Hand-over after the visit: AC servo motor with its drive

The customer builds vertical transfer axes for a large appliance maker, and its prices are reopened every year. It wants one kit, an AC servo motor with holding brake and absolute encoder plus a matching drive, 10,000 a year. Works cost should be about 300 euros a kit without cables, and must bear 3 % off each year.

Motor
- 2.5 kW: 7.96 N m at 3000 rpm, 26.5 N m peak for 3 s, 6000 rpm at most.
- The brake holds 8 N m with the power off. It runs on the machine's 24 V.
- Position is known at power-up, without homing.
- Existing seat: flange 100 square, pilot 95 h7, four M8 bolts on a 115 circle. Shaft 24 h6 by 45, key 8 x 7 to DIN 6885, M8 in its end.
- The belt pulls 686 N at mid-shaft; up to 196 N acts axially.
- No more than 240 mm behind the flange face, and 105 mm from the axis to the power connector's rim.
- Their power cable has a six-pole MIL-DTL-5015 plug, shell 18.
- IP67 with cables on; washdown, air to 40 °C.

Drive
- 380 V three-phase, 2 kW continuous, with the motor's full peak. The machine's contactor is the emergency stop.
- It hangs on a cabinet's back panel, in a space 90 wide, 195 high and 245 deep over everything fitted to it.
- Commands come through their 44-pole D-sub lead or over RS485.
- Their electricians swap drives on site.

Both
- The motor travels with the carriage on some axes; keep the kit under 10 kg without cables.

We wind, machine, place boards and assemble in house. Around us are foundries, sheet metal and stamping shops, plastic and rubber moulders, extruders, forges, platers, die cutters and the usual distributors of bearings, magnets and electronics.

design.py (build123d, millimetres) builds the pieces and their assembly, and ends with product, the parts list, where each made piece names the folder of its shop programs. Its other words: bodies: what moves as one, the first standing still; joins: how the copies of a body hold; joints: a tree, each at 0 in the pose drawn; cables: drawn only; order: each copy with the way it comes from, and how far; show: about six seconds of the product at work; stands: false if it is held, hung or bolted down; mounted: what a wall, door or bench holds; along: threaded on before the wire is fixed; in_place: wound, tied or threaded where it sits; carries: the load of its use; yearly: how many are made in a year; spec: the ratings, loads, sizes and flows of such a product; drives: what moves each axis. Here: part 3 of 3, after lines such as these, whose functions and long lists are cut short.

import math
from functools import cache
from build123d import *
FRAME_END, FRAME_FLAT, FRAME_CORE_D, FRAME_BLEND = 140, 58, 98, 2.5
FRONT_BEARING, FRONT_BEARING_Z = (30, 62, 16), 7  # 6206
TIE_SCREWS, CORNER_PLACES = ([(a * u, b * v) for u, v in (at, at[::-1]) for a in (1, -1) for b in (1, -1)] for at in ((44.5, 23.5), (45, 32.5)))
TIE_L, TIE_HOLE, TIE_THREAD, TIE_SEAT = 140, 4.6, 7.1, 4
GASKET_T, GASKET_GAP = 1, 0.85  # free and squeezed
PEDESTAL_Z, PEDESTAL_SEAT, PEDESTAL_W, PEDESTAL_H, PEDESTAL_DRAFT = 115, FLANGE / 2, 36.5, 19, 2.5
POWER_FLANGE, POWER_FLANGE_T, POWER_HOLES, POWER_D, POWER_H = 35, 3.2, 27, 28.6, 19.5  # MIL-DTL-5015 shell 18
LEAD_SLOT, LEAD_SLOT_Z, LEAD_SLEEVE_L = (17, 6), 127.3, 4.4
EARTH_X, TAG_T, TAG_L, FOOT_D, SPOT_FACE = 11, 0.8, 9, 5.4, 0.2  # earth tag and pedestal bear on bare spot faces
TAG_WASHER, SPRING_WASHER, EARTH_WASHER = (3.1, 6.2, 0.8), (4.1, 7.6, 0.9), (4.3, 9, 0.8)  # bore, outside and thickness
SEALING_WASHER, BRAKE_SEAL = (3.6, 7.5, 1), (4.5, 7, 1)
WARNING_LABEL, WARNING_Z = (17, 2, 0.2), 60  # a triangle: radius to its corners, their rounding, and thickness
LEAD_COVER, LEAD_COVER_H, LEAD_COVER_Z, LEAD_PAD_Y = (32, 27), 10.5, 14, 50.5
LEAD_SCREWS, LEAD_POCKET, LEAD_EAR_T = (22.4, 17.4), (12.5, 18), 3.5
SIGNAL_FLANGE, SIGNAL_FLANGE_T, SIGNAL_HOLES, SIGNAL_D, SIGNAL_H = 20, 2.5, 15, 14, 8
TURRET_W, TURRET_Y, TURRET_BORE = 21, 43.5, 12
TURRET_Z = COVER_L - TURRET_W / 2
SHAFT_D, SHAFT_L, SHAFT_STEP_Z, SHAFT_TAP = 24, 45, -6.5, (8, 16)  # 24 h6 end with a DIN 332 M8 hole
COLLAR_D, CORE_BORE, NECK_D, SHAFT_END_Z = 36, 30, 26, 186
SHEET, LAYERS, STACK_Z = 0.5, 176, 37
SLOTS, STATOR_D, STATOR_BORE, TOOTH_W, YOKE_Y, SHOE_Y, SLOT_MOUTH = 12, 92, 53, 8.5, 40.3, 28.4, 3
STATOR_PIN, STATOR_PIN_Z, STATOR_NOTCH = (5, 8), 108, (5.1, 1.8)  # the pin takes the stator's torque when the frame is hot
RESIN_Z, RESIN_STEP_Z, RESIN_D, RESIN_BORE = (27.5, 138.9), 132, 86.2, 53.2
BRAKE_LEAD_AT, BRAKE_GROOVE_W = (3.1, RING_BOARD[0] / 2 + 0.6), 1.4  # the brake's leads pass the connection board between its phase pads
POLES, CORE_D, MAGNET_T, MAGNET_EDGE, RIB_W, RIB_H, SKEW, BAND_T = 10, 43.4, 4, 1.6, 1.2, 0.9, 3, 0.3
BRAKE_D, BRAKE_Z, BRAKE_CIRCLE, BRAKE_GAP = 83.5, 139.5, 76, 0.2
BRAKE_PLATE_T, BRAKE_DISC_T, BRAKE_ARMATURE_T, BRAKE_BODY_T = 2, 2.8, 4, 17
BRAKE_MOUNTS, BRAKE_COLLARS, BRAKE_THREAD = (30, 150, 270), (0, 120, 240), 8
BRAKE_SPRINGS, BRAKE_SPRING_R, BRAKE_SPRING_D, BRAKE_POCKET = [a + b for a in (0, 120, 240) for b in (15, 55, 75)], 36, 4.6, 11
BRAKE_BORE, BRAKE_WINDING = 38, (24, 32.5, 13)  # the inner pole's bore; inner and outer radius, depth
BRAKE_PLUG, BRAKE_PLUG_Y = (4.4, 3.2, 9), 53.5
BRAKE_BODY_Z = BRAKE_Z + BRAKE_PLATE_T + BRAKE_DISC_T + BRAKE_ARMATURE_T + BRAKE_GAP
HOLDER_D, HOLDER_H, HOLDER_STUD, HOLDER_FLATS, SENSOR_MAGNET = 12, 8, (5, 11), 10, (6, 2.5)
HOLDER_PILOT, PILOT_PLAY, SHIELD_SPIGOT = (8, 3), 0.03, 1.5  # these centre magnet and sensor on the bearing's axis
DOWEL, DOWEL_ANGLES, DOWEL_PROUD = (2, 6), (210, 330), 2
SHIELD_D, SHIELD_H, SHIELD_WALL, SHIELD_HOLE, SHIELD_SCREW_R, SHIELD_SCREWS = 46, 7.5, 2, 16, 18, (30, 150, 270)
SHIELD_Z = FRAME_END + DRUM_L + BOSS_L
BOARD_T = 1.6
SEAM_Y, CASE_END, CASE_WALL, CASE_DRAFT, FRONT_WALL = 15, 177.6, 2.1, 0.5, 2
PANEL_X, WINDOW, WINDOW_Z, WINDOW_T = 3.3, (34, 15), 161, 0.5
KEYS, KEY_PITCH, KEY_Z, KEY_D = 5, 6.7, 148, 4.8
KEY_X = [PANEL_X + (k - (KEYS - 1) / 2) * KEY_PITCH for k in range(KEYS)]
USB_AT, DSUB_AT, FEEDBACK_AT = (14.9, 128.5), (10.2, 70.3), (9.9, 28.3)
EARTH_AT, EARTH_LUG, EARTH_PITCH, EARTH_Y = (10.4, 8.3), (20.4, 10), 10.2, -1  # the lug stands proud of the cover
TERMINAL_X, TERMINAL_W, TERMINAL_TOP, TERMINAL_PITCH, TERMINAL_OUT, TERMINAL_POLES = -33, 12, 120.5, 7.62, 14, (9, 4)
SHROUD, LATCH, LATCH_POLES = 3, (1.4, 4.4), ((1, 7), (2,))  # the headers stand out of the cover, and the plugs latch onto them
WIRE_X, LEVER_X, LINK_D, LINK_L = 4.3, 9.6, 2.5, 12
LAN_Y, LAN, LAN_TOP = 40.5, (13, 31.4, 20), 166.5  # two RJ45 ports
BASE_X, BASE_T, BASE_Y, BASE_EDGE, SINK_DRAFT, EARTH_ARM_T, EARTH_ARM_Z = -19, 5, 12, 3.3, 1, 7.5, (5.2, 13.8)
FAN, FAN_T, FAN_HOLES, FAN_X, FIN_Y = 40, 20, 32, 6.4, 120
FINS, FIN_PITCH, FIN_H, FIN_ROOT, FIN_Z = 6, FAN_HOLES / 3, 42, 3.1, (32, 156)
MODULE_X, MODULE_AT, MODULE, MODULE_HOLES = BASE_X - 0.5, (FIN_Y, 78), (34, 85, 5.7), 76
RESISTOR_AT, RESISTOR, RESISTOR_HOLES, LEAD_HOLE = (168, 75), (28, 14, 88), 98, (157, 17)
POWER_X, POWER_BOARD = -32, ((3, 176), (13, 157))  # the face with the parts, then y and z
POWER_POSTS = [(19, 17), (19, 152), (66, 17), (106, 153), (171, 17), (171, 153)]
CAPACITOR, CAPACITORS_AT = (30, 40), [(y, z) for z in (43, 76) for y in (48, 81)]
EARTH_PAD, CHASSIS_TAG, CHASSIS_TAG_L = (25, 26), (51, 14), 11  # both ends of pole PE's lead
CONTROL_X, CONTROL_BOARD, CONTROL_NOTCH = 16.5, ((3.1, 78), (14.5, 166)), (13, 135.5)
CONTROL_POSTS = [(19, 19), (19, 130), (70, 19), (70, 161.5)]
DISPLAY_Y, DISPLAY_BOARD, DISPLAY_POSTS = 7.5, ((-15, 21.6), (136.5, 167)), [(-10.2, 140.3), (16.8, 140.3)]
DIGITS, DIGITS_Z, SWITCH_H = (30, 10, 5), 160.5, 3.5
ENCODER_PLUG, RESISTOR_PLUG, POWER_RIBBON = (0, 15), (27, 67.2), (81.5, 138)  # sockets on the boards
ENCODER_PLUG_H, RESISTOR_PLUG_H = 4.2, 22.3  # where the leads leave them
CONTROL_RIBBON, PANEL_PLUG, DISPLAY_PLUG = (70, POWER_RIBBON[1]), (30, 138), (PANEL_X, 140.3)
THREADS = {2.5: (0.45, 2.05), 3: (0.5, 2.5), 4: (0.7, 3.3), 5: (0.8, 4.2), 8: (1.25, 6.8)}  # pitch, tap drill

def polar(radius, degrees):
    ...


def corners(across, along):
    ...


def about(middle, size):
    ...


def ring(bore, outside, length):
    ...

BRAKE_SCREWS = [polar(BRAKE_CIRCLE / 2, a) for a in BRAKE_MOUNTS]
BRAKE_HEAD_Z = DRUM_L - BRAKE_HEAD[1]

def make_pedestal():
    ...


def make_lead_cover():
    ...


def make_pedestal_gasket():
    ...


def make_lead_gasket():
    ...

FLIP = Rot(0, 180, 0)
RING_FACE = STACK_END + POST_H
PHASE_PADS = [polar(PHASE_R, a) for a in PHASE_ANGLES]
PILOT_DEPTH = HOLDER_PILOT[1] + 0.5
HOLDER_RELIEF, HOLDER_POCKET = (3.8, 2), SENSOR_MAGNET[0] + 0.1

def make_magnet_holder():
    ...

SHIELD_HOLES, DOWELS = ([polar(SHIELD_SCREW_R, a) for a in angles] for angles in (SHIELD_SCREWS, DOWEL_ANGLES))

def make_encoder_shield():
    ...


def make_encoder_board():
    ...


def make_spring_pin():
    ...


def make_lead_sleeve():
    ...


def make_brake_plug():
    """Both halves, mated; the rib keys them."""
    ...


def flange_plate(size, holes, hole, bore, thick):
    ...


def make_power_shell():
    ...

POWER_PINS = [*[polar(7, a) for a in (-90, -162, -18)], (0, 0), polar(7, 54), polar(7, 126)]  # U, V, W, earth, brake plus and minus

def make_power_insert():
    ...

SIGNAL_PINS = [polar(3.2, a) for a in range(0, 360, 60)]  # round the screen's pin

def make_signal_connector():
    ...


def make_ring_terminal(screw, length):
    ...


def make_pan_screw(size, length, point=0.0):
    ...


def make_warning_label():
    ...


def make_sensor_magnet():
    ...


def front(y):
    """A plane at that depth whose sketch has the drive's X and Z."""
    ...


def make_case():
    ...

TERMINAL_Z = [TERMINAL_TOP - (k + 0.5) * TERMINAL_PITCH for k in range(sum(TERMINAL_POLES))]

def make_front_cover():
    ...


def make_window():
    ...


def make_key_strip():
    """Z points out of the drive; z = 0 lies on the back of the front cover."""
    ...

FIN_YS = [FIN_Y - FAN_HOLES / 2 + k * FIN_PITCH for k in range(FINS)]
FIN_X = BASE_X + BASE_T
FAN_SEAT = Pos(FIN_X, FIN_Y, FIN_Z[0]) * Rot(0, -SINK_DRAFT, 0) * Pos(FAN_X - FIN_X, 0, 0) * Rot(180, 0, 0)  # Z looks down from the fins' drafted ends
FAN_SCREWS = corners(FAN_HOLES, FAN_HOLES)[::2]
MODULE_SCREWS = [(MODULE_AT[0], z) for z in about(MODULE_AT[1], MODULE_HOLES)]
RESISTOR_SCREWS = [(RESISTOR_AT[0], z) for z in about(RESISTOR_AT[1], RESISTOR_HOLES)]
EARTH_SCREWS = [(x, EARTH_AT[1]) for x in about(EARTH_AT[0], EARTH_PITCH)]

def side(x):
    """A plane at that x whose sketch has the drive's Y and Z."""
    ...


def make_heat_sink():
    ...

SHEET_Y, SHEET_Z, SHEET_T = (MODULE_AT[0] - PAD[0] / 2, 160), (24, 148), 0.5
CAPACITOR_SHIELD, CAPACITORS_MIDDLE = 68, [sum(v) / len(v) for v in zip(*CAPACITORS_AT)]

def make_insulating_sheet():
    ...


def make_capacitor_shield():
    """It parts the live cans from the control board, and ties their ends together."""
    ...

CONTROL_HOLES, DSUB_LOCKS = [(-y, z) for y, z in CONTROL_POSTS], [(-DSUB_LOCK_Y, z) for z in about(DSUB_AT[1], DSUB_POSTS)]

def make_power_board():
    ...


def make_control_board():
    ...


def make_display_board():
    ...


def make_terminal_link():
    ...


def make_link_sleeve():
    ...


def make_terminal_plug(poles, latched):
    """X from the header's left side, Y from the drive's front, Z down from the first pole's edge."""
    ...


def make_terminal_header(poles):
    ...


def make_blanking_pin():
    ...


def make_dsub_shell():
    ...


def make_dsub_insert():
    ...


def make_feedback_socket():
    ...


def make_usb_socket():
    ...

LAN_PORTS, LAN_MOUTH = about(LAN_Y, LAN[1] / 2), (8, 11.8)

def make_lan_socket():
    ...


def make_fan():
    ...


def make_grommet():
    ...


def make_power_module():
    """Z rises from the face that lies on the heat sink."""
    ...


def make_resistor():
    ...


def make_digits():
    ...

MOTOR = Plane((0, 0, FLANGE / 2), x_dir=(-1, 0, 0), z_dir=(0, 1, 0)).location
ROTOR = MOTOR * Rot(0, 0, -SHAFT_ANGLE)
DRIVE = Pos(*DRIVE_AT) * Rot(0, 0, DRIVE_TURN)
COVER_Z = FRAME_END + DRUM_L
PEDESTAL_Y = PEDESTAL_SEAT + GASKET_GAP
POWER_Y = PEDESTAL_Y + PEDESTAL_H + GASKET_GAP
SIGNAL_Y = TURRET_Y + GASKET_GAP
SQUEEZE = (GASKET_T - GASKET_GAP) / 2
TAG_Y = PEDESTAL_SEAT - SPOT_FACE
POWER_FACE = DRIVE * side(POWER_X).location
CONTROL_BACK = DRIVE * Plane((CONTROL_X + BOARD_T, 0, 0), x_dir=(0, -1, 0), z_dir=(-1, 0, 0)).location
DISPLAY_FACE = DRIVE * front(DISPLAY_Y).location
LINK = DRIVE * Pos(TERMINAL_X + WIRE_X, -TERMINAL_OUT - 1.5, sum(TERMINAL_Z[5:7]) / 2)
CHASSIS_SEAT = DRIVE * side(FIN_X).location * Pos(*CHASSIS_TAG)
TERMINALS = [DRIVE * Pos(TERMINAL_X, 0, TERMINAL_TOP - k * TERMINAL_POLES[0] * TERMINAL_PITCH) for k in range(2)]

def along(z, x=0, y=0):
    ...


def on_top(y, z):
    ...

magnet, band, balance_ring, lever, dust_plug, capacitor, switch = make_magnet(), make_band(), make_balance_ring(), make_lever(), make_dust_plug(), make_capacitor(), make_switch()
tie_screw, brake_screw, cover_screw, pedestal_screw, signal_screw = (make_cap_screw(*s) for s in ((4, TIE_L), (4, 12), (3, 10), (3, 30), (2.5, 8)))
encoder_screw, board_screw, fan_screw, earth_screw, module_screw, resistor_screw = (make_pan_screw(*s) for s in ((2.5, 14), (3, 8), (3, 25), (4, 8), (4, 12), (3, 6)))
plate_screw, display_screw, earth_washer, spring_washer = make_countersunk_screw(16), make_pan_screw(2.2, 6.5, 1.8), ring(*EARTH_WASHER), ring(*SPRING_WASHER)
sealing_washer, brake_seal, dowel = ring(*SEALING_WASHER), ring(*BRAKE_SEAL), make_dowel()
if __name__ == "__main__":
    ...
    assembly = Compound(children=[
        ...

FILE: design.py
        *[along(FRAME_END + BRAKE_HEAD_Z, x, y) * brake_seal for x, y in BRAKE_SCREWS],  # Brake screw seal
        *[along(FRAME_END + BRAKE_HEAD_Z + BRAKE_SEAL[2], x, y) * brake_screw for x, y in BRAKE_SCREWS],  # Brake screw
        along(FRAME_END + LEAD_COVER_Z, 0, BRAKE_PLUG_Y) * make_brake_plug(),  # Brake plug-1
        ROTOR * Pos(0, 0, SHAFT_END_Z) * make_magnet_holder(),  # Magnet holder-1
        ROTOR * Pos(0, 0, SHAFT_END_Z + HOLDER_H - SENSOR_MAGNET[1]) * make_sensor_magnet(),  # Sensor magnet-1
        along(SHIELD_Z) * make_encoder_shield(),  # Encoder shield-1
        *[along(SHIELD_Z + SHIELD_H + DOWEL_PROUD - DOWEL[1], x, y) * dowel for x, y in DOWELS],  # Encoder dowel
        along(SHIELD_Z + SHIELD_H) * make_encoder_board(),  # Encoder board-1
        *[along(SHIELD_Z + SHIELD_H + BOARD_T, x, y) * encoder_screw for x, y in SHIELD_HOLES],  # Encoder screw
        on_top(TURRET_Y - SQUEEZE, COVER_Z + TURRET_Z) * flange_plate(SIGNAL_FLANGE, SIGNAL_HOLES, 2.7, 11, GASKET_T),  # Signal gasket-1
        on_top(SIGNAL_Y, COVER_Z + TURRET_Z) * make_signal_connector(),  # Signal connector-1
        *[on_top(SIGNAL_Y + SIGNAL_FLANGE_T, COVER_Z + TURRET_Z) * Pos(*at) * signal_screw for at in corners(SIGNAL_HOLES, SIGNAL_HOLES)],  # Signal screw
        on_top(STATOR_D / 2 - STATOR_NOTCH[1] + 0.2, STATOR_PIN_Z) * make_spring_pin(),  # Stator pin-1
        on_top(PEDESTAL_SEAT + 0.5, LEAD_SLOT_Z) * make_lead_sleeve(),  # Lead sleeve-1
        on_top(TAG_Y, PEDESTAL_Z) * Pos(EARTH_X, 0) * Rot(0, 0, 180) * make_ring_terminal(3, TAG_L),  # Earth tag-1
        on_top(TAG_Y + TAG_T, PEDESTAL_Z) * Pos(EARTH_X, 0) * ring(*TAG_WASHER),  # Tag washer-1
        on_top(TAG_Y + TAG_T + TAG_WASHER[2], PEDESTAL_Z) * Pos(EARTH_X, 0) * make_pan_screw(3, 6),  # Tag screw-1
        on_top(PEDESTAL_SEAT - SQUEEZE, PEDESTAL_Z) * make_pedestal_gasket(),  # Pedestal gasket-1
        on_top(PEDESTAL_Y, PEDESTAL_Z) * make_pedestal(),  # Pedestal-1
        on_top(POWER_Y - GASKET_GAP - SQUEEZE, PEDESTAL_Z) * flange_plate(POWER_FLANGE, POWER_HOLES, 3.3, 25, GASKET_T),  # Power gasket-1
        on_top(POWER_Y, PEDESTAL_Z) * make_power_shell(),  # Power connector shell-1
        on_top(POWER_Y, PEDESTAL_Z) * make_power_insert(),  # Power connector insert-1
        *[on_top(POWER_Y + POWER_FLANGE_T, PEDESTAL_Z) * Pos(*at) * sealing_washer for at in corners(POWER_HOLES, POWER_HOLES)],  # Sealing washer
        *[on_top(POWER_Y + POWER_FLANGE_T + SEALING_WASHER[2], PEDESTAL_Z) * Pos(*at) * pedestal_screw for at in corners(POWER_HOLES, POWER_HOLES)],  # Pedestal screw
        on_top(LEAD_PAD_Y - SQUEEZE, FRAME_END + LEAD_COVER_Z) * make_lead_gasket(),  # Lead gasket-1
        on_top(LEAD_PAD_Y + GASKET_GAP, FRAME_END + LEAD_COVER_Z) * make_lead_cover(),  # Lead cover-1
        on_top(PEDESTAL_SEAT, WARNING_Z) * make_warning_label(),  # Warning label-1
        *[on_top(LEAD_PAD_Y + GASKET_GAP + LEAD_EAR_T, FRAME_END + LEAD_COVER_Z) * Pos(*at) * cover_screw for at in corners(*LEAD_SCREWS)],  # Cover screw
        DRIVE * make_heat_sink(),  # Heat sink-1
        DRIVE * make_case(),  # Case-1
        DRIVE * make_front_cover(),  # Front cover-1
        DRIVE * front(WINDOW_T + 0.1).location * Pos(PANEL_X, WINDOW_Z) * make_window(),  # Window-1
        DRIVE * front(FRONT_WALL).location * Pos(PANEL_X, KEY_Z) * make_key_strip(),  # Key strip-1
        DISPLAY_FACE * Pos(0, 0, -BOARD_T) * make_display_board(),  # Display board-1
        DISPLAY_FACE * Pos(PANEL_X, DIGITS_Z) * make_digits(),  # Digits-1
        *[DISPLAY_FACE * Pos(x, KEY_Z) * switch for x in KEY_X],  # Key switch
        *[DISPLAY_FACE * Pos(x, z, -BOARD_T) * FLIP * display_screw for x, z in DISPLAY_POSTS],  # Display screw
        DRIVE * side(BASE_X - SHEET_T).location * make_insulating_sheet(),  # Insulating sheet-1
        DRIVE * side(MODULE_X).location * Pos(*MODULE_AT) * FLIP * make_power_module(),  # Power module-1
        *[DRIVE * side(MODULE_X - MODULE[2]).location * Pos(*at) * FLIP * spring_washer for at in MODULE_SCREWS],  # Spring washer
        *[DRIVE * side(MODULE_X - MODULE[2] - SPRING_WASHER[2]).location * Pos(*at) * FLIP * module_screw for at in MODULE_SCREWS],  # Module screw
        DRIVE * side(FIN_X).location * Pos(*RESISTOR_AT) * make_resistor(),  # Braking resistor-1
        *[DRIVE * side(FIN_X + 1.5).location * Pos(*at) * resistor_screw for at in RESISTOR_SCREWS],  # Resistor screw
        DRIVE * FAN_SEAT * make_fan(),  # Fan-1
        DRIVE * side(BASE_X).location * Pos(*LEAD_HOLE) * make_grommet(),  # Grommet-1
        *[DRIVE * FAN_SEAT * Pos(x, y, FAN_T) * fan_screw for x, y in FAN_SCREWS],  # Fan screw
        POWER_FACE * Pos(0, 0, -BOARD_T) * make_power_board(),  # Power board-1
        *[POWER_FACE * Pos(*at) * capacitor for at in CAPACITORS_AT],  # Bus capacitor
        POWER_FACE * Pos(*CAPACITORS_MIDDLE, CAPACITOR[1]) * make_capacitor_shield(),  # Capacitor shield-1
        CHASSIS_SEAT * Rot(0, 0, 180) * make_ring_terminal(4, CHASSIS_TAG_L),  # Chassis tag-1
        CHASSIS_SEAT * Pos(0, 0, TAG_T) * ring(*SPRING_WASHER),  # Chassis washer-1
        CHASSIS_SEAT * Pos(0, 0, TAG_T + SPRING_WASHER[2]) * make_pan_screw(4, 6),  # Chassis screw-1
        *[POWER_FACE * Pos(y, z, -BOARD_T) * FLIP * board_screw for y, z in POWER_POSTS],  # Board screw
        TERMINALS[0] * make_terminal_header(TERMINAL_POLES[0]),  # Mains header-1
        TERMINALS[0] * make_terminal_plug(TERMINAL_POLES[0], LATCH_POLES[0]),  # Mains plug-1
        TERMINALS[1] * make_terminal_header(TERMINAL_POLES[1]),  # Motor header-1
        TERMINALS[1] * make_terminal_plug(TERMINAL_POLES[1], LATCH_POLES[1]),  # Motor plug-1
        LINK * make_terminal_link(),  # Terminal link-1
        LINK * make_link_sleeve(),  # Link sleeve-1
        DRIVE * Pos(TERMINAL_X + WIRE_X, -TERMINAL_OUT, TERMINAL_Z[8]) * make_blanking_pin(),  # Blanking pin-1
        *[DRIVE * Pos(TERMINAL_X + LEVER_X, -TERMINAL_OUT, TERMINAL_Z[k]) * lever for k in (9, 12)],  # Lever
        CONTROL_BACK * make_control_board(),  # Control board-1
        *[CONTROL_BACK * Pos(*at) * FLIP * board_screw for at in CONTROL_HOLES],  # Board screw
        DRIVE * Pos(DSUB_AT[0], 0, DSUB_AT[1]) * make_dsub_shell(),  # D-sub shell-1

        DRIVE * Pos(DSUB_AT[0], 0, DSUB_AT[1]) * make_dsub_insert(),  # D-sub insert-1
        DRIVE * Pos(FEEDBACK_AT[0], 0, FEEDBACK_AT[1]) * make_feedback_socket(),  # Feedback socket-1
        DRIVE * Pos(USB_AT[0], 0, USB_AT[1]) * make_usb_socket(),  # USB socket-1
        DRIVE * Pos(CONTROL_X - LAN[0] / 2, LAN_Y, LAN_TOP) * make_lan_socket(),  # RS485 socket-1
        *[DRIVE * Pos(CONTROL_X - LAN[0] / 2, y, LAN_TOP) * dust_plug for y in LAN_PORTS],  # Dust plug
        *[DRIVE * front(EARTH_Y).location * Pos(*at) * earth_washer for at in EARTH_SCREWS],  # Earth washer
        *[DRIVE * front(EARTH_Y - EARTH_WASHER[2]).location * Pos(*at) * spring_washer for at in EARTH_SCREWS],  # Spring washer
        *[DRIVE * front(EARTH_Y - EARTH_WASHER[2] - SPRING_WASHER[2]).location * Pos(*at) * earth_screw for at in EARTH_SCREWS],  # Earth screw
    ])


# ---------------------------------------------------------------- product
def copies(name, first, last=None):
    """Names of the copies 1 to first, or first to last."""
    return [f"{name}-{k}" for k in (range(first, last + 1) if last else range(1, first + 1))]


def point(place, *at):
    return [round(v, 3) for v in (place * Pos(*at)).position]


def way(place, *direction):
    return [round(v, 5) for v in (place * Pos(*direction)).position - place.position]


def put(names, source=None, travel=0):
    return {"put": [names] if isinstance(names, str) else names, **({"from": source, "travel": travel} if source else {})}


def lead(place, size, finish, *stations):
    """A cable on the frame, through (point, direction) pairs given in that place."""
    return {"d": size, "finish": finish, "through": [["frame", point(place, *at), way(place, *Vector(*toward).normalized())] for at, toward in stations]}


def service_loop(pin, radius, rise, turn, angles):
    """Stations from a pin of the power connector round the pedestal, which let the connector lift 40 to be wired. The lead slot lies at 90 degrees."""
    stations = [(pin, SINK)]
    for angle in angles:
        (x, z), (u, w) = polar(radius, angle), polar(1, angle + 90 * turn)
        stations.append(((x, PEDESTAL_SEAT + rise, PEDESTAL_Z + z), (u, 0, w)))
    return stations


def cores(count, pitch):
    """Where a plug's cores lie, from its middle."""
    return [(k - (count - 1) / 2) * pitch for k in range(count)]


def made(folder, material, finish, **more):
    return {"folder": folder, "material": material, "finish": finish, **more}


def bought(name, finish, grams, material=None, **more):
    return {"bought": name, "finish": finish, "grams": grams, **({"material": material} if material else {}), **more}


def thread(male, size, start, end):
    return {"male": male, "d": size, "pitch": THREADS[size][0], "from": start, "to": end}


WEST, EAST, AHEAD, BEHIND, UP, DOWN = [-1, 0, 0], [1, 0, 0], [0, -1, 0], [0, 1, 0], [0, 0, 1], [0, 0, -1]
SINK = (0, -1, 0)  # toward the motor's axis from above
LEFT, RIGHT, FORE, AFT = (way(DRIVE, *v) for v in (WEST, EAST, AHEAD, BEHIND))
KEY_SIDE = way(ROTOR, 0, 1, 0)
PAINT, CASE_COLOUR, CASTING = "#26262b paint", "#56687c plastic", "aluminium A380"
BRAKE = "spring-applied holding brake 24 V 17.6 W 8 Nm, 83.5 x 26, with tapped fixing holes"
BRAKE_COLOURS = ("brown plastic", "blue plastic")
BEARING_6206, BEARING_6204 = (f"ball bearing {size}, FKM seals, grease for 160 C" for size in ("6206-2RS C3 30x62x16", "6204-2RS C3 20x47x14"))
POWER_SOCKET = "MIL-DTL-5015 box receptacle, shell 18, insert 18-06, 500 V: 4 crimp pins size 12 of 23 A, the earth pin bonded to the shell, and 2 of size 16"
DSUB = "D-sub socket, 44 poles, right-angle, with board locks"
MAINS_TERMINAL, MOTOR_TERMINAL = (f"pluggable spring terminal, {n} poles, 7.62 mm, 630 V 30 A" for n in TERMINAL_POLES)
STATOR_SHEETS, ROTOR_SHEETS = copies("Stator lamination", LAYERS), copies("Rotor lamination", LAYERS)
MAGNETS, COILS, INSULATORS, LINERS = copies("Magnet", 2 * POLES), copies("Coil", SLOTS), copies("Insulator", 2 * SLOTS), copies("Slot liner", SLOTS)
CAPACITORS, PIN_END = copies("Bus capacitor", len(CAPACITORS_AT)), POWER_Y - 9
PACK_SHEETS = ROTOR_SHEETS[:LAYERS // 2], ROTOR_SHEETS[LAYERS // 2:]
PINS = [(x, PIN_END, PEDESTAL_Z - y) for x, y in POWER_PINS]
LOOPS = [  # each pin's lead in the pedestal: radius, height, way round and stations
    (14.5, 3, -1, (-80, -120, -160)), (14.5, 5.5, -1, (50, -60, -170)), (11.5, 1, -1, (-60, -160)), (14, 9, -1, (20, -30)), (14.5, 8, 1, (100, 130, 160)), (14.5, 13.5, 1, (-30, 30, 90, 150))]
LEAD_Z, BOARD_BACK = FRAME_END + LEAD_COVER_Z, SHIELD_Z + SHIELD_H + BOARD_T
RIBBON_WAY = [  # x, y and heading; its loop lets either board lift off to the plug
    (POWER_X + 9, POWER_RIBBON[0], EAST), (FIN_X + 5, POWER_RIBBON[0], EAST), (FIN_X + 10, POWER_RIBBON[0] - 5, AHEAD), (FIN_X + 10, CONTROL_RIBBON[0] - 14, AHEAD),
    (FIN_X + 13.5, CONTROL_RIBBON[0] - 17.5, EAST), (FIN_X + 17, CONTROL_RIBBON[0] - 14, BEHIND), (FIN_X + 17, CONTROL_RIBBON[0] - 6, BEHIND), (CONTROL_X - 9, CONTROL_RIBBON[0], EAST)]

product = {
    "name": "AC servo motor 2.5 kW with brake, and its drive",
    "yearly": 10000,
    "pieces": {
        "Flange": made("flange", CASTING, PAINT, inside="aluminium"),
        "Frame": made("frame", "aluminium 6063-T6", PAINT, inside="aluminium"),
        "Rear housing": made("rear_housing", CASTING, PAINT),
        "Encoder cover": made("encoder_cover", CASTING, PAINT),
        "Pedestal": made("pedestal", CASTING, PAINT),
        "Lead cover": made("lead_cover", CASTING, PAINT),
        "Pedestal gasket": made("pedestal_gasket", "rubber FKM", "black rubber"),
        "Lead gasket": made("lead_gasket", "rubber FKM", "black rubber"),
        "Stator lamination": made("stator_lamination", "electrical steel M400-50A", "steel"),
        "Insulator": made("insulator", "PBT-GF30 V0", "#e8e2cf plastic"),
        "Connection board": made("connection_board", "FR4", "green plastic"),
        "Shaft": made("shaft", "steel C45", "steel", threads=[thread(False, HOLDER_STUD[0], [0, 0, SHAFT_END_Z - PILOT_DEPTH], [0, 0, SHAFT_END_Z - HOLDER_STUD[1] - 1.5])]),
        "Rotor lamination": made("rotor_lamination", "electrical steel M400-50A", "steel"),
        "Balance ring": made("balance_ring", "aluminium 6061-T6", "aluminium"),
        "Spacer": made("spacer", "free-cutting steel 11SMnPb30", "zinc steel"),
        "Magnet holder": made("magnet_holder", "brass C360", "brass", threads=[thread(True, HOLDER_STUD[0], [0, 0, -HOLDER_PILOT[1] - HOLDER_RELIEF[1]], [0, 0, -HOLDER_STUD[1]])]),
        "Encoder shield": made("encoder_shield", "sintered steel", "blackened steel"),
        "Encoder board": made("encoder_board", "FR4", "green plastic"),
        "Heat sink": made("heat_sink", CASTING, "aluminium"),
        "Case": made("case", "PC-ABS V0", CASE_COLOUR),
        "Front cover": made("front_cover", "PC-ABS V0", CASE_COLOUR),
        "Window": made("window", "PC", "#17141a plastic"),
        "Key strip": made("key_strip", "silicone", "#1c2026 rubber"),
        "Insulating sheet": made("insulating_sheet", "PC V0", "black plastic"),
        "Capacitor shield": made("capacitor_shield", "PC V0", "black plastic"),
        "Power board": made("power_board", "FR4", "green plastic"),
        "Control board": made("control_board", "FR4", "green plastic"),
        "Display board": made("display_board", "FR4", "green plastic"),
        "Terminal link": made("terminal_link", "copper", "tin"),
        "Coil": bought("enamelled copper wire 0.95 mm, class F, 30 turns", "copper", 41.5, "copper"),
        "Potting": bought("filled potting epoxy, class F, 0.8 W/mK", "#3a3228 plastic", 155),
        "Slot liner": bought("aramid slot liner 0.25 mm", "#efe6c8 plastic", 0.95, "card", flexible=True),
        "Magnet": bought("NdFeB arc magnet N48SH, 13 x 4 x 44", "nickel", 14.1),
        "Band": bought("glass fibre banding tape with epoxy, class F", "#d9d29a plastic", 14, "fabric"),
        "Sensor magnet": bought("NdFeB disc magnet N35SH, 6 x 2.5, 150 C", "nickel", 0.53),  # magnetised across its diameter
        "Front bearing outer": bought(BEARING_6206, "steel", 140, "bearing steel 100Cr6"),
        "Front bearing inner": bought(BEARING_6206, "steel", 60, "bearing steel 100Cr6"),
        "Rear bearing outer": bought(BEARING_6204, "steel", 74, "bearing steel 100Cr6"),
        "Rear bearing inner": bought(BEARING_6204, "steel", 32, "bearing steel 100Cr6"),
        "Retaining ring": bought("internal circlip DIN 472 62x2, spring clip", "blackened steel", 11, "spring steel", flexible=True),
        "Wave washer": bought("wave washer 40x46.5x0.5, free height 3.5, for 6204", "blackened steel", 2, "spring steel", flexible=True),  # about 80 N as fitted
        "Lip seal": bought("radial lip seal TC 25x35x6, FKM", "black rubber", 5, "rubber FKM"),
        "Flange O-ring": {"bought": "ORING 85x1.5", "material": "rubber FKM"},  # the O-rings are stretched 0.7 onto their grooves
        "Housing O-ring": {"bought": "ORING 90x1.5", "material": "rubber FKM"},
        "Cover O-ring": {"bought": "ORING 53x1.5", "material": "rubber FKM"},
        "Output key": bought("parallel key DIN 6885 8x7x36, one end round, with jacking hole", "steel", 15, "steel C45"),
        "Hub key": bought("parallel key DIN 6885 A 6x6x10", "steel", 2.5, "steel C45"),
        "Brake body": bought(BRAKE, "zinc steel", 400, "mild steel S235", threads=[
            *[thread(False, 3, [*polar(BRAKE_CIRCLE / 2, a), 0], [*polar(BRAKE_CIRCLE / 2, a), 10]) for a in BRAKE_COLLARS],
            *[thread(False, 4, [*at, BRAKE_BODY_T], [*at, BRAKE_BODY_T - BRAKE_THREAD]) for at in BRAKE_SCREWS]]),
        "Brake coil": bought(BRAKE, "copper", 120, "copper"),
        "Brake armature": bought(BRAKE, "zinc steel", 126, "mild steel S235"),
        "Brake plate": bought(BRAKE, "zinc steel", 55, "mild steel S235"),
        "Brake disc": bought(BRAKE, "#4a3b2c plastic", 16),
        "Brake hub": bought(BRAKE, "blackened steel", 80, "steel C45"),
        "Brake collar": bought(BRAKE, "zinc steel", 1, "mild steel S235"),
        "Brake spring": bought(BRAKE, "steel", 0.5, "spring steel"),
        "Brake plate screw": {"bought": "ISO10642 M3x16"},  # comes fitted with the brake, and seats on its collar
        "Brake plug": bought("wire-to-wire plug and socket, 2 poles, keyed, 1 A, 125 C", "white plastic", 0.2),
        "Power connector shell": bought(POWER_SOCKET, "#121215 paint", 16, "aluminium 6061-T6"),
        "Power connector insert": bought(POWER_SOCKET, "#8a8478 plastic", 16),
        "Power gasket": bought("flange gasket for shell 18, FKM", "black rubber", 1, "rubber FKM"),
        "Signal connector": bought("round encoder receptacle, 7 pins, flange 20, IP67", "#121215 paint", 9),
        "Signal gasket": bought("flange gasket 20 x 20, FKM", "black rubber", 0.4, "rubber FKM"),
        "Sealing washer": bought("bonded seal M3, 3.6 x 7.5 x 1, steel with an FKM lip", "blackened steel", 0.2, "mild steel S235"),
        "Brake screw seal": bought("bonded seal M4, 4.5 x 7 x 1, steel with an FKM lip", "blackened steel", 0.15, "mild steel S235"),
        "Encoder dowel": {"bought": "ISO2338 2x6"},
        "Stator pin": bought("slotted spring pin ISO 8752 5x8", "blackened steel", 0.7, "spring steel"),
        "Lead sleeve": bought("silicone sleeving 12 x 0.5, 4.4 long", "#a8432a rubber", 0.1, "silicone"),
        "Tag washer": bought("spring washer DIN 127 M3", "zinc steel", 0.1, "spring steel"),
        "Earth tag": bought("ring terminal M3, 1.5 mm2", "tin", 0.28, "copper"),
        "Warning label": bought("hot-surface warning label ISO 7010 W017, polyester, washdown-proof, 150 C", "#f5c400 plastic", 0.1),
        "Tie screw": bought(f"motor through bolt M4 x {TIE_L}, hexagon socket head, 12.9", "blackened steel", 14.5, "alloy steel 42CrMo4", threads=[thread(True, 4, [0, 0, 20 - TIE_L], [0, 0, -TIE_L])]),
        "Brake screw": {"bought": "ISO4762 M4x12", "finish": "blackened steel"},
        "Cover screw": {"bought": "ISO4762 M3x10", "finish": "blackened steel"},
        "Pedestal screw": {"bought": "ISO4762 M3x30", "finish": "blackened steel"},
        "Signal screw": {"bought": "ISO4762 M2.5x8", "finish": "blackened steel"},
        "Encoder screw": {"bought": "ISO7045 M2.5x14"},
        "Tag screw": {"bought": "ISO7045 M3x6"},
        "Power module": bought("power module 1200 V 50 A: rectifier, chopper, inverter, gate drivers and thermistor", "black plastic", 40),
        "Bus capacitor": bought("electrolytic capacitor 470 uF 400 V 105 C, snap-in with 4 mm pins, 30 x 40", "#1b2440 plastic", 45),
        "Braking resistor": bought("aluminium-clad resistor 100 ohm 80 W", "aluminium", 85),
        "Fan": bought("fan 40 x 40 x 20, 24 V 2.4 W", "black plastic", 28),
        "Grommet": bought("slit push-in grommet for a hole of 8.4 in a wall of 5, bore 5", "black rubber", 0.5, "rubber EPDM"),
        "Digits": bought("LED display, five digits of seven segments", "#1a1012 plastic", 2),
        "Key switch": bought("tactile switch 6 x 3.5 x 3.5", "grey plastic", 0.2),
        "Mains header": bought(MAINS_TERMINAL, "#1d1d21 plastic", 10),
        "Mains plug": bought(MAINS_TERMINAL, "#1d1d21 plastic", 28),
        "Motor header": bought(MOTOR_TERMINAL, "#1d1d21 plastic", 5),
        "Motor plug": bought(MOTOR_TERMINAL, "#1d1d21 plastic", 12),
        "Link sleeve": bought("silicone sleeving 2.5 x 0.4, 1.5 kV", "#b9bcc0 rubber", 0.1, "silicone"),
        "Lever": bought("operating lever for spring terminals", "white plastic", 0.4, "PA6"),
        "Blanking pin": bought("blanking pin for spring terminals", "#f0b9c4 plastic", 0.3, "PA6"),
        "D-sub shell": bought(DSUB, "nickel", 7),
        "D-sub insert": bought(DSUB, "black plastic", 11),
        "Feedback socket": bought("IEEE 1394 socket, 6 poles, upright, with two shell tabs", "nickel", 3, inside="black plastic"),
        "USB socket": bought("USB Type-C socket USB4085, through-hole, with four shell stakes", "nickel", 1, inside="black plastic"),
        "RS485 socket": bought("RJ45 socket, two ports", "black plastic", 8),
        "Dust plug": bought("RJ45 dust plug", "black rubber", 1.2, "silicone"),
        "Chassis tag": bought("ring terminal M4, 2.5 mm2", "tin", 0.5, "copper"),
        "Chassis washer": bought("spring washer DIN 127 M4", "nickel", 0.2, "spring steel"),
        "Chassis screw": {"bought": "ISO7045 M4x6", "finish": "nickel"},
        "Module screw": {"bought": "ISO7045 M4x12"},
        "Resistor screw": {"bought": "ISO7045 M3x6"},
        "Fan screw": {"bought": "ISO7045 M3x25"},
        "Board screw": {"bought": "ISO7045 M3x8"},
        "Display screw": {"bought": "TAPPING 2.2x6.5"},
        "Earth screw": {"bought": "ISO7045 M4x8", "finish": "nickel"},
        "Earth washer": {"bought": "ISO7089 M4", "finish": "nickel"},
        "Spring washer": bought("spring washer DIN 127 M4", "nickel", 0.2, "spring steel"),
    },
    "bodies": {
        "frame": ["Frame-1"],
        "rotor": ["Shaft-1", "Output key-1", "Hub key-1", "Brake hub-1", "Brake disc-1", "Spacer-1", "Magnet holder-1", "Sensor magnet-1", "Front bearing inner-1", "Rear bearing inner-1",
                  *copies("Balance ring", 2), *copies("Band", 2), *MAGNETS, *ROTOR_SHEETS],
    },
    "joins": [
        *[[sheet, "Frame-1", "press"] for sheet in STATOR_SHEETS],
        *[[sheet, "Shaft-1", "press"] for sheet in ROTOR_SHEETS],
        *[[m, f"Balance ring-{k // POLES + 1}", "glue"] for k, m in enumerate(MAGNETS)],
        *[[m, f"Band-{k // POLES + 1}", "glue"] for k, m in enumerate(MAGNETS)],
        *[[a, b, "press"] for pack in (STATOR_SHEETS, *PACK_SHEETS) for a, b in zip(pack, pack[1:])],  # by their pegs
        *[["Potting-1", part, "glue"] for part in ("Frame-1", *COILS)],
        *[[part, COILS[k % SLOTS], "glue"] for k, part in enumerate(INSULATORS)],
        *[[liner, STATOR_SHEETS[LAYERS // 2], "glue"] for liner in LINERS],
        *[[part, STATOR_SHEETS[-(k // SLOTS)], "glue"] for k, part in enumerate(INSULATORS)],
        *[[c, "Connection board-1", "solder"] for c in COILS],
        *[[part, "Shaft-1", "press"] for part in ("Front bearing inner-1", "Rear bearing inner-1", "Output key-1", "Hub key-1", *copies("Balance ring", 2))],
        ["Front bearing outer-1", "Flange-1", "press"], ["Lip seal-1", "Flange-1", "press"], ["Stator pin-1", "Frame-1", "press"],
        *[[dowel, "Encoder shield-1", "press"] for dowel in copies("Encoder dowel", len(DOWELS))],
        ["Sensor magnet-1", "Magnet holder-1", "glue"], ["Lead sleeve-1", "Frame-1", "glue"], ["Warning label-1", "Frame-1", "glue"],
        # Every screw of the motor but the earth's is set with thread locker; only the holder, which turns, is listed
        ["Magnet holder-1", "Shaft-1", "glue"],
        ["Case-1", "Heat sink-1", "snap"], ["Front cover-1", "Case-1", "snap"], ["Window-1", "Front cover-1", "glue"], ["Insulating sheet-1", "Heat sink-1", "glue"],
        *[[part, "Power board-1", "solder"] for part in ("Power module-1", "Mains header-1", "Motor header-1", *CAPACITORS)],
        *[["Capacitor shield-1", can, "glue"] for can in CAPACITORS],  # the same silicone beds the cans on the board
        *[[part, "Control board-1", "solder"] for part in ("D-sub insert-1", "Feedback socket-1", "USB socket-1", "RS485 socket-1")],
        *[[part, "Display board-1", "solder"] for part in ("Digits-1", *copies("Key switch", KEYS))],
        *[[plug, "RS485 socket-1", "press"] for plug in copies("Dust plug", 2)],
        *[[part, "Motor plug-1", "press"] for part in copies("Lever", 2)],
        ["Terminal link-1", "Mains plug-1", "press"], ["Blanking pin-1", "Mains plug-1", "press"],
    ],
    "joints": [{"name": "shaft", "type": "hinge", "on": "frame", "moves": "rotor", "at": point(MOTOR, 0, 0, FRONT_BEARING_Z + FRONT_BEARING[2] / 2), "axis": BEHIND}],
    # Direct drive: 7.96 N m up to 3000 rpm, and 6000 rpm at most. With warm magnets 7.7 A give the rated torque, and 27.8 A the peak.
    "drives": [{"joint": "shaft", "by": [STATOR_SHEETS[LAYERS // 4], MAGNETS[0]], "rated": 7.96, "peak": 26.5, "speed": 6000 * 6, "brake": True}],
    # Supply rails, and what hangs on them:
    #   380 V, three phases, from the machine's 16 A breaker and its contactor (the emergency stop) to poles L1, L2, L3; L1C and L2C feed the control supply, each through a 1 A fuse
    #   540 V bus, 5 A mean and 470 uF in two strings, from the module's rectifier: 50 A inverter (8 A rms; 27.8 A rms, 39 A at the crest, for 3 s) to poles U, V, W; chopper to the braking resistor's leads, through the link from P to D
    #   earth: the machine's to the lug on the heat sink; from there by the chassis tag's lead to pole PE, and from the connector's middle pin to its shell and the frame's tag
    #   24 V 0.6 A from the control supply: fan (by its lead), precharge relay and both converters; 15 V 0.1 A: gate drivers; 5 V 0.5 A: control board, display and encoder, by ribbon and panel lead
    #   brake 24 V 0.73 A: the machine's supply, switched by its relay from the 50 mA brake output on the D-sub, to two pins of the power connector and the brake leads
    #   encoder 5 V 0.1 A, RS485 and screen: from the feedback socket to the signal connector and the encoder lead; 3.6 V 20 uA from the battery box in that cable
    "cables": [
        # phases (their ends are cast into the potting), earth, brake (to its plug under the lead cover, and on to its coil) and encoder, whose loop lets the cover lift off to the plug; all are insulated for 150 C
        *[lead(MOTOR, 2, colour, *service_loop(pin, *loop), ((0.85 * x, PEDESTAL_SEAT - 1, LEAD_SLOT_Z - 0.8), (0, -1, 0.2)),
               ((0.9 * x, STATOR_D / 2 - 2.2, LEAD_SLOT_Z + 3.8), (0, -0.5, 1)), ((x, y, RING_FACE), (0, -1, 0.6)))
          for pin, (x, y), colour, loop in zip(PINS, PHASE_PADS, ("red plastic", "white plastic", "black plastic"), LOOPS)],
        lead(MOTOR, 2, "#7fae2a plastic", *service_loop(PINS[3], *LOOPS[3]), ((-7, TAG_Y + 3, PEDESTAL_Z - 6), (0, -0.2, 1)), ((EARTH_X - TAG_L, TAG_Y + 1.3, PEDESTAL_Z), (1, -0.1, 0))),
        *[lead(MOTOR, 1.1, colour, *service_loop(pin, *loop), ((3 * s, PEDESTAL_SEAT, LEAD_SLOT_Z), (0, -1, 0.2)),
               *[((BRAKE_LEAD_AT[0] * s, BRAKE_LEAD_AT[1], z), (0, 0, 1)) for z in (RING_FACE - 1, RESIN_Z[1])],
               ((2.4 * s, BRAKE_D / 2 - 1, LEAD_Z - 11.5), (0, 0, 1)), ((1.6 * s, BRAKE_D / 2 + 3, LEAD_Z - 7.5), (0, 1, 0)), ((s, BRAKE_PLUG_Y - 3.4, LEAD_Z - 7.8), (0, 1, 0)),
               ((s, BRAKE_PLUG_Y, LEAD_Z - BRAKE_PLUG[2] / 2), (0, 0, 1)))
          for pin, loop, s, colour in zip(PINS[4:], LOOPS[4:], (1, -1), BRAKE_COLOURS)],
        *[lead(MOTOR, 1.1, colour, ((s, BRAKE_PLUG_Y, LEAD_Z + BRAKE_PLUG[2] / 2), (0, 0, 1)), ((s, BRAKE_PLUG_Y - 3.4, LEAD_Z + 7.8), SINK),
               *[((s, y, BRAKE_BODY_Z + BRAKE_WINDING[2] - 2), SINK) for y in (BRAKE_D / 2 - 2, BRAKE_WINDING[1])]) for s, colour in zip((1, -1), BRAKE_COLOURS)],
        *[lead(MOTOR, 0.8, f"{colour} plastic", ((x, SIGNAL_Y - 8, COVER_Z + TURRET_Z - y), SINK), ((u, ENCODER_PLUG[1] + 6, BOARD_BACK + 11), (0, -1, 0.4)),
               ((u, -14, BOARD_BACK + 14.5), SINK), ((u, -17.5, BOARD_BACK + 11), (0, 0, -1)), ((u, -14, BOARD_BACK + 7.5), (0, 1, 0)),
               ((u, ENCODER_PLUG[1] - 4, BOARD_BACK + 7.5), (0, 1, 0)), ((u, ENCODER_PLUG[1], BOARD_BACK + ENCODER_PLUG_H), (0, 0, -1)))
          for (x, y), u, colour in zip(sorted([(0, 0), *SIGNAL_PINS]), cores(7, 1), ("grey", "black", "brown", "white", "blue", "black", "red"))],
        # pole PE to the chassis
        lead(DRIVE, 2.4, "#7fae2a plastic", ((POWER_X, *EARTH_PAD), EAST), ((FIN_X, *EARTH_PAD), EAST), ((FIN_X + 8, EARTH_PAD[0] + 2.5, CHASSIS_TAG[1] + 5), (0, 0.6, -0.8)),
             ((FIN_X + 1.4, CHASSIS_TAG[0] - CHASSIS_TAG_L, CHASSIS_TAG[1]), (-0.2, 1, 0))),
        # fan, braking resistor (over the fins), ribbon of 20 cores, and panel, whose loop lets the front cover come off
        *[lead(DRIVE, 1.2, colour, ((FAN_X - 8 + u, FIN_Y + FAN / 2, LEAD_HOLE[1]), BEHIND), *[((x, LEAD_HOLE[0] + u, LEAD_HOLE[1]), WEST) for x in (FIN_X + 2, POWER_X + 6)])
          for u, colour in zip(cores(2, 2), ("red plastic", "black plastic"))],
        *[lead(DRIVE, 2.2, "white plastic", ((x, RESISTOR_AT[0], RESISTOR_AT[1] + RESISTOR[2] / 2), UP), ((x, RESISTOR_AT[0], FIN_Z[1] - 6), UP), ((x, FIN_YS[-1], FIN_Z[1] + 4), AHEAD),
               ((x, FIN_YS[0] - 6, FIN_Z[1] + 4), AHEAD), ((x, CONTROL_RIBBON[0] + 4, FIN_Z[1] - 3), AHEAD), ((x, RESISTOR_PLUG[0] + 11, FIN_Z[1] - 3), AHEAD),
               ((x, RESISTOR_PLUG[0], FIN_Z[1] - 14), DOWN), ((x, RESISTOR_PLUG[0], z + 10), DOWN), ((POWER_X + RESISTOR_PLUG_H, RESISTOR_PLUG[0], z), WEST))
          for x, z in zip((1, -2), about(RESISTOR_PLUG[1], TERMINAL_PITCH))],
        *[lead(DRIVE, 1, "grey plastic", *[((x, y, POWER_RIBBON[1] + u), toward) for x, y, toward in RIBBON_WAY]) for u in cores(20, 1.27)],
        *[lead(DRIVE, 0.7, "grey plastic", ((CONTROL_X - 3, PANEL_PLUG[0] + u, PANEL_PLUG[1]), WEST), ((PANEL_X + 4, PANEL_PLUG[0] + u, PANEL_PLUG[1] - 7), DOWN),
               ((PANEL_X + 4, PANEL_PLUG[0] + u, PANEL_PLUG[1] - 18), DOWN), ((PANEL_X + 2 + 0.7 * u, PANEL_PLUG[0] - 8, PANEL_PLUG[1] - 31 - 0.7 * u), AHEAD),
               *[((DISPLAY_PLUG[0] + u, DISPLAY_Y + BOARD_T + 5.4, z), UP) for z in (PANEL_PLUG[1] - 18, DISPLAY_PLUG[1] - 2.4)],
               ((DISPLAY_PLUG[0] + u, DISPLAY_Y + BOARD_T + 3, DISPLAY_PLUG[1]), AHEAD)) for u in cores(10, 1)],
    ],
    "order": [
        # The motor is built up on its shaft, whose free end stands on the anvil for each press: no force goes through a bearing's balls.
        put("Shaft-1"), put("Balance ring-1", BEHIND, 160),
        {"group": "front pack", "steps": [put(sheet, AHEAD, 2) for sheet in PACK_SHEETS[0]]}, put("@front pack", BEHIND, 152), put(MAGNETS[:POLES], BEHIND, 47),  # each pack leaves its die stacked
        {"group": "rear pack", "steps": [put(sheet, BEHIND, 2) for sheet in PACK_SHEETS[1]]}, put("@rear pack", BEHIND, 108), put(MAGNETS[POLES:], BEHIND, 47),
        put("Balance ring-2", BEHIND, 70), {"put": ["Band-1"], "in_place": "wound"}, {"put": ["Band-2"], "in_place": "wound"},
        {"group": "front end", "steps": [
            put("Flange-1"), put(["Front bearing outer-1", "Front bearing inner-1"], BEHIND, 22), put("Retaining ring-1", BEHIND, 6), put("Flange O-ring-1", BEHIND, 16)]},
        put("@front end", AHEAD, 75),  # a sleeve through the seal's bore pushes on the inner ring
        {"group": "wound frame", "steps": [
            put("Frame-1"),
            {"group": "stator", "steps": [
                {"group": "stator pack", "steps": [put(sheet, BEHIND, 2) for sheet in STATOR_SHEETS]}, put("@stator pack"),
                put(LINERS, BEHIND, 100), put(INSULATORS[:SLOTS], AHEAD, 8), put(INSULATORS[SLOTS:], BEHIND, 8),
                {"put": COILS, "in_place": "wound"}, put("Connection board-1", BEHIND, 6)]},
            put("@stator", BEHIND, 120), put("Stator pin-1", UP, 12), {"put": ["Potting-1"], "in_place": "poured"}, put("Lead sleeve-1", UP, 8)]},  # the frame is heated to take the stator
        put("@wound frame", BEHIND, 180),  # on a guide, because the magnets pull it sideways
        put("Hub key-1", KEY_SIDE, 5), put("Brake hub-1", BEHIND, 56),
        {"group": "brake", "steps": [
            put("Brake body-1"), put("Brake coil-1", AHEAD, 16), put(copies("Brake spring", len(BRAKE_SPRINGS)), AHEAD, 13), put(copies("Brake collar", 3), AHEAD, 9),
            put("Brake armature-1", AHEAD, 9), put("Brake disc-1", AHEAD, 5), put("Brake plate-1", AHEAD, 5), put(copies("Brake plate screw", 3), AHEAD, 18)]},
        # The brake goes onto its hub by itself, released by 24 V. The bearing is pressed by its inner ring, and the housing slides over both.
        put("@brake", BEHIND, 50), put("Spacer-1", BEHIND, 45), put(["Rear bearing outer-1", "Rear bearing inner-1"], BEHIND, 20),
        {"group": "rear end", "steps": [put("Rear housing-1"), put("Wave washer-1", AHEAD, 52), put("Housing O-ring-1", AHEAD, 6)]},
        put("@rear end", BEHIND, 56), put(copies("Tie screw", len(TIE_SCREWS)), BEHIND, 175), put(copies("Brake screw seal", 3), BEHIND, 8), put(copies("Brake screw", 3), BEHIND, 18),
        put("Magnet holder-1", BEHIND, 15), put("Sensor magnet-1", BEHIND, 5),
        {"group": "shield", "steps": [put("Encoder shield-1"), put(copies("Encoder dowel", len(DOWELS)), BEHIND, 6)]},
        put("@shield", BEHIND, 10), put("Encoder board-1", BEHIND, 5), put(copies("Encoder screw", 3), BEHIND, 16), put("Cover O-ring-1", BEHIND, 24),
        {"group": "cap", "steps": [put("Encoder cover-1"), put("Signal gasket-1", UP, 5), put("Signal connector-1", UP, 12), put(copies("Signal screw", 4), UP, 18)]},
        put("@cap", BEHIND, 28), put(copies("Cover screw", 4), BEHIND, 48),
        put("Earth tag-1", UP, 5), put("Tag washer-1", UP, 5), put("Tag screw-1", UP, 8), put("Pedestal gasket-1", UP, 6), put("Pedestal-1", UP, 6), put("Power gasket-1", UP, 5),
        put(["Power connector shell-1", "Power connector insert-1"], UP, 14), put(copies("Sealing washer", 4), UP, 22), put(copies("Pedestal screw", 4), UP, 52),
        put("Brake plug-1", UP, 5), put("Lead gasket-1", UP, 7), put("Lead cover-1", UP, 7), put(copies("Cover screw", 5, 8), UP, 16),
        put("Lip seal-1", AHEAD, 52), put("Output key-1", KEY_SIDE, 8), put("Warning label-1", UP, 5),
        {"group": "drive", "steps": [
            put("Heat sink-1"), put("Insulating sheet-1", LEFT, 22),
            put("Braking resistor-1", RIGHT, 58), put(copies("Resistor screw", 2), RIGHT, 62), put("Grommet-1", RIGHT, 9),
            put("Fan-1", way(DRIVE * FAN_SEAT, *UP), 34), put(copies("Fan screw", 2), way(DRIVE * FAN_SEAT, *UP), 40),
            {"group": "power", "steps": [
                put("Power board-1"), put(["Power module-1", *CAPACITORS], RIGHT, 5), put("Capacitor shield-1", RIGHT, 3),
                put(["Mains header-1", "Mains plug-1"], RIGHT, 5), put(["Motor header-1", "Motor plug-1"], RIGHT, 5)]},
            put("@power", LEFT, 50), put(copies("Spring washer", 2), LEFT, 16), put(copies("Module screw", 2), LEFT, 26), put(copies("Board screw", len(POWER_POSTS)), LEFT, 16),
            put("Chassis tag-1", RIGHT, 5), put("Chassis washer-1", RIGHT, 5), put("Chassis screw-1", RIGHT, 8),
            {"group": "control", "steps": [put("Control board-1"), put(["D-sub shell-1", "D-sub insert-1"], LEFT, 5), put(["Feedback socket-1", "USB socket-1", "RS485 socket-1"], LEFT, 5)]},
            put("@control", RIGHT, 40), put(copies("Board screw", len(POWER_POSTS) + 1, len(POWER_POSTS) + len(CONTROL_POSTS)), RIGHT, 30),
            put("Case-1", FORE, 195),
            {"group": "panel", "steps": [
                put("Front cover-1"), put("Window-1", FORE, 3), put("Key strip-1", AFT, 28),
                {"group": "display", "steps": [put("Display board-1"), put(["Digits-1", *copies("Key switch", KEYS)], FORE, 3)]},
                put("@display", AFT, 25), put(copies("Display screw", 2), AFT, 24)]},
            put("@panel", FORE, 42),
            put(copies("Earth washer", 2), FORE, 4), put(copies("Spring washer", 3, 4), FORE, 4), put(copies("Earth screw", 2), FORE, 12),
            {"group": "link", "steps": [put("Terminal link-1"), {"put": ["Link sleeve-1"], "along": "Terminal link-1"}]},
            put("@link", FORE, 14), put(["Blanking pin-1", *copies("Lever", 2)], FORE, 14), put(copies("Dust plug", 2), UP, 14)]},
        put("@drive", LEFT, 60),
    ],
    "show": [{"move": {"shaft": 90}, "seconds": 0.8}, {"move": {"shaft": -90}, "seconds": 1.2}, {"move": {"shaft": 1080}, "seconds": 3, "steady": True}, {"move": {"shaft": 1440}, "seconds": 1.2}],
    "carries": [{"on": ["Shaft-1"], "newtons": 686}],
    "stands": False,
    "mounted": ["Flange-1", "Heat sink-1"],
    "spec": {
        "grams": 8600,
        "volts": 380, "watts": 2500,  # the motor's rating; the drive's is 2 kW. The motor is sealed to IP67, and the vented drive belongs in a cabinet
        "mates": [["Flange-1", "PCD 115"], ["Shaft-1", "M8"]],
        "loads": [{"on": "Shaft-1", "newtons": 686, "way": DOWN, "at": point(MOTOR, 0, 0, -SHAFT_L / 2)}, {"on": "Shaft-1", "newtons": 196, "way": BEHIND, "at": point(MOTOR, 0, 0, -SHAFT_L)},
                  {"joint": "shaft", "newton_metres": 26.5}],
    },
}
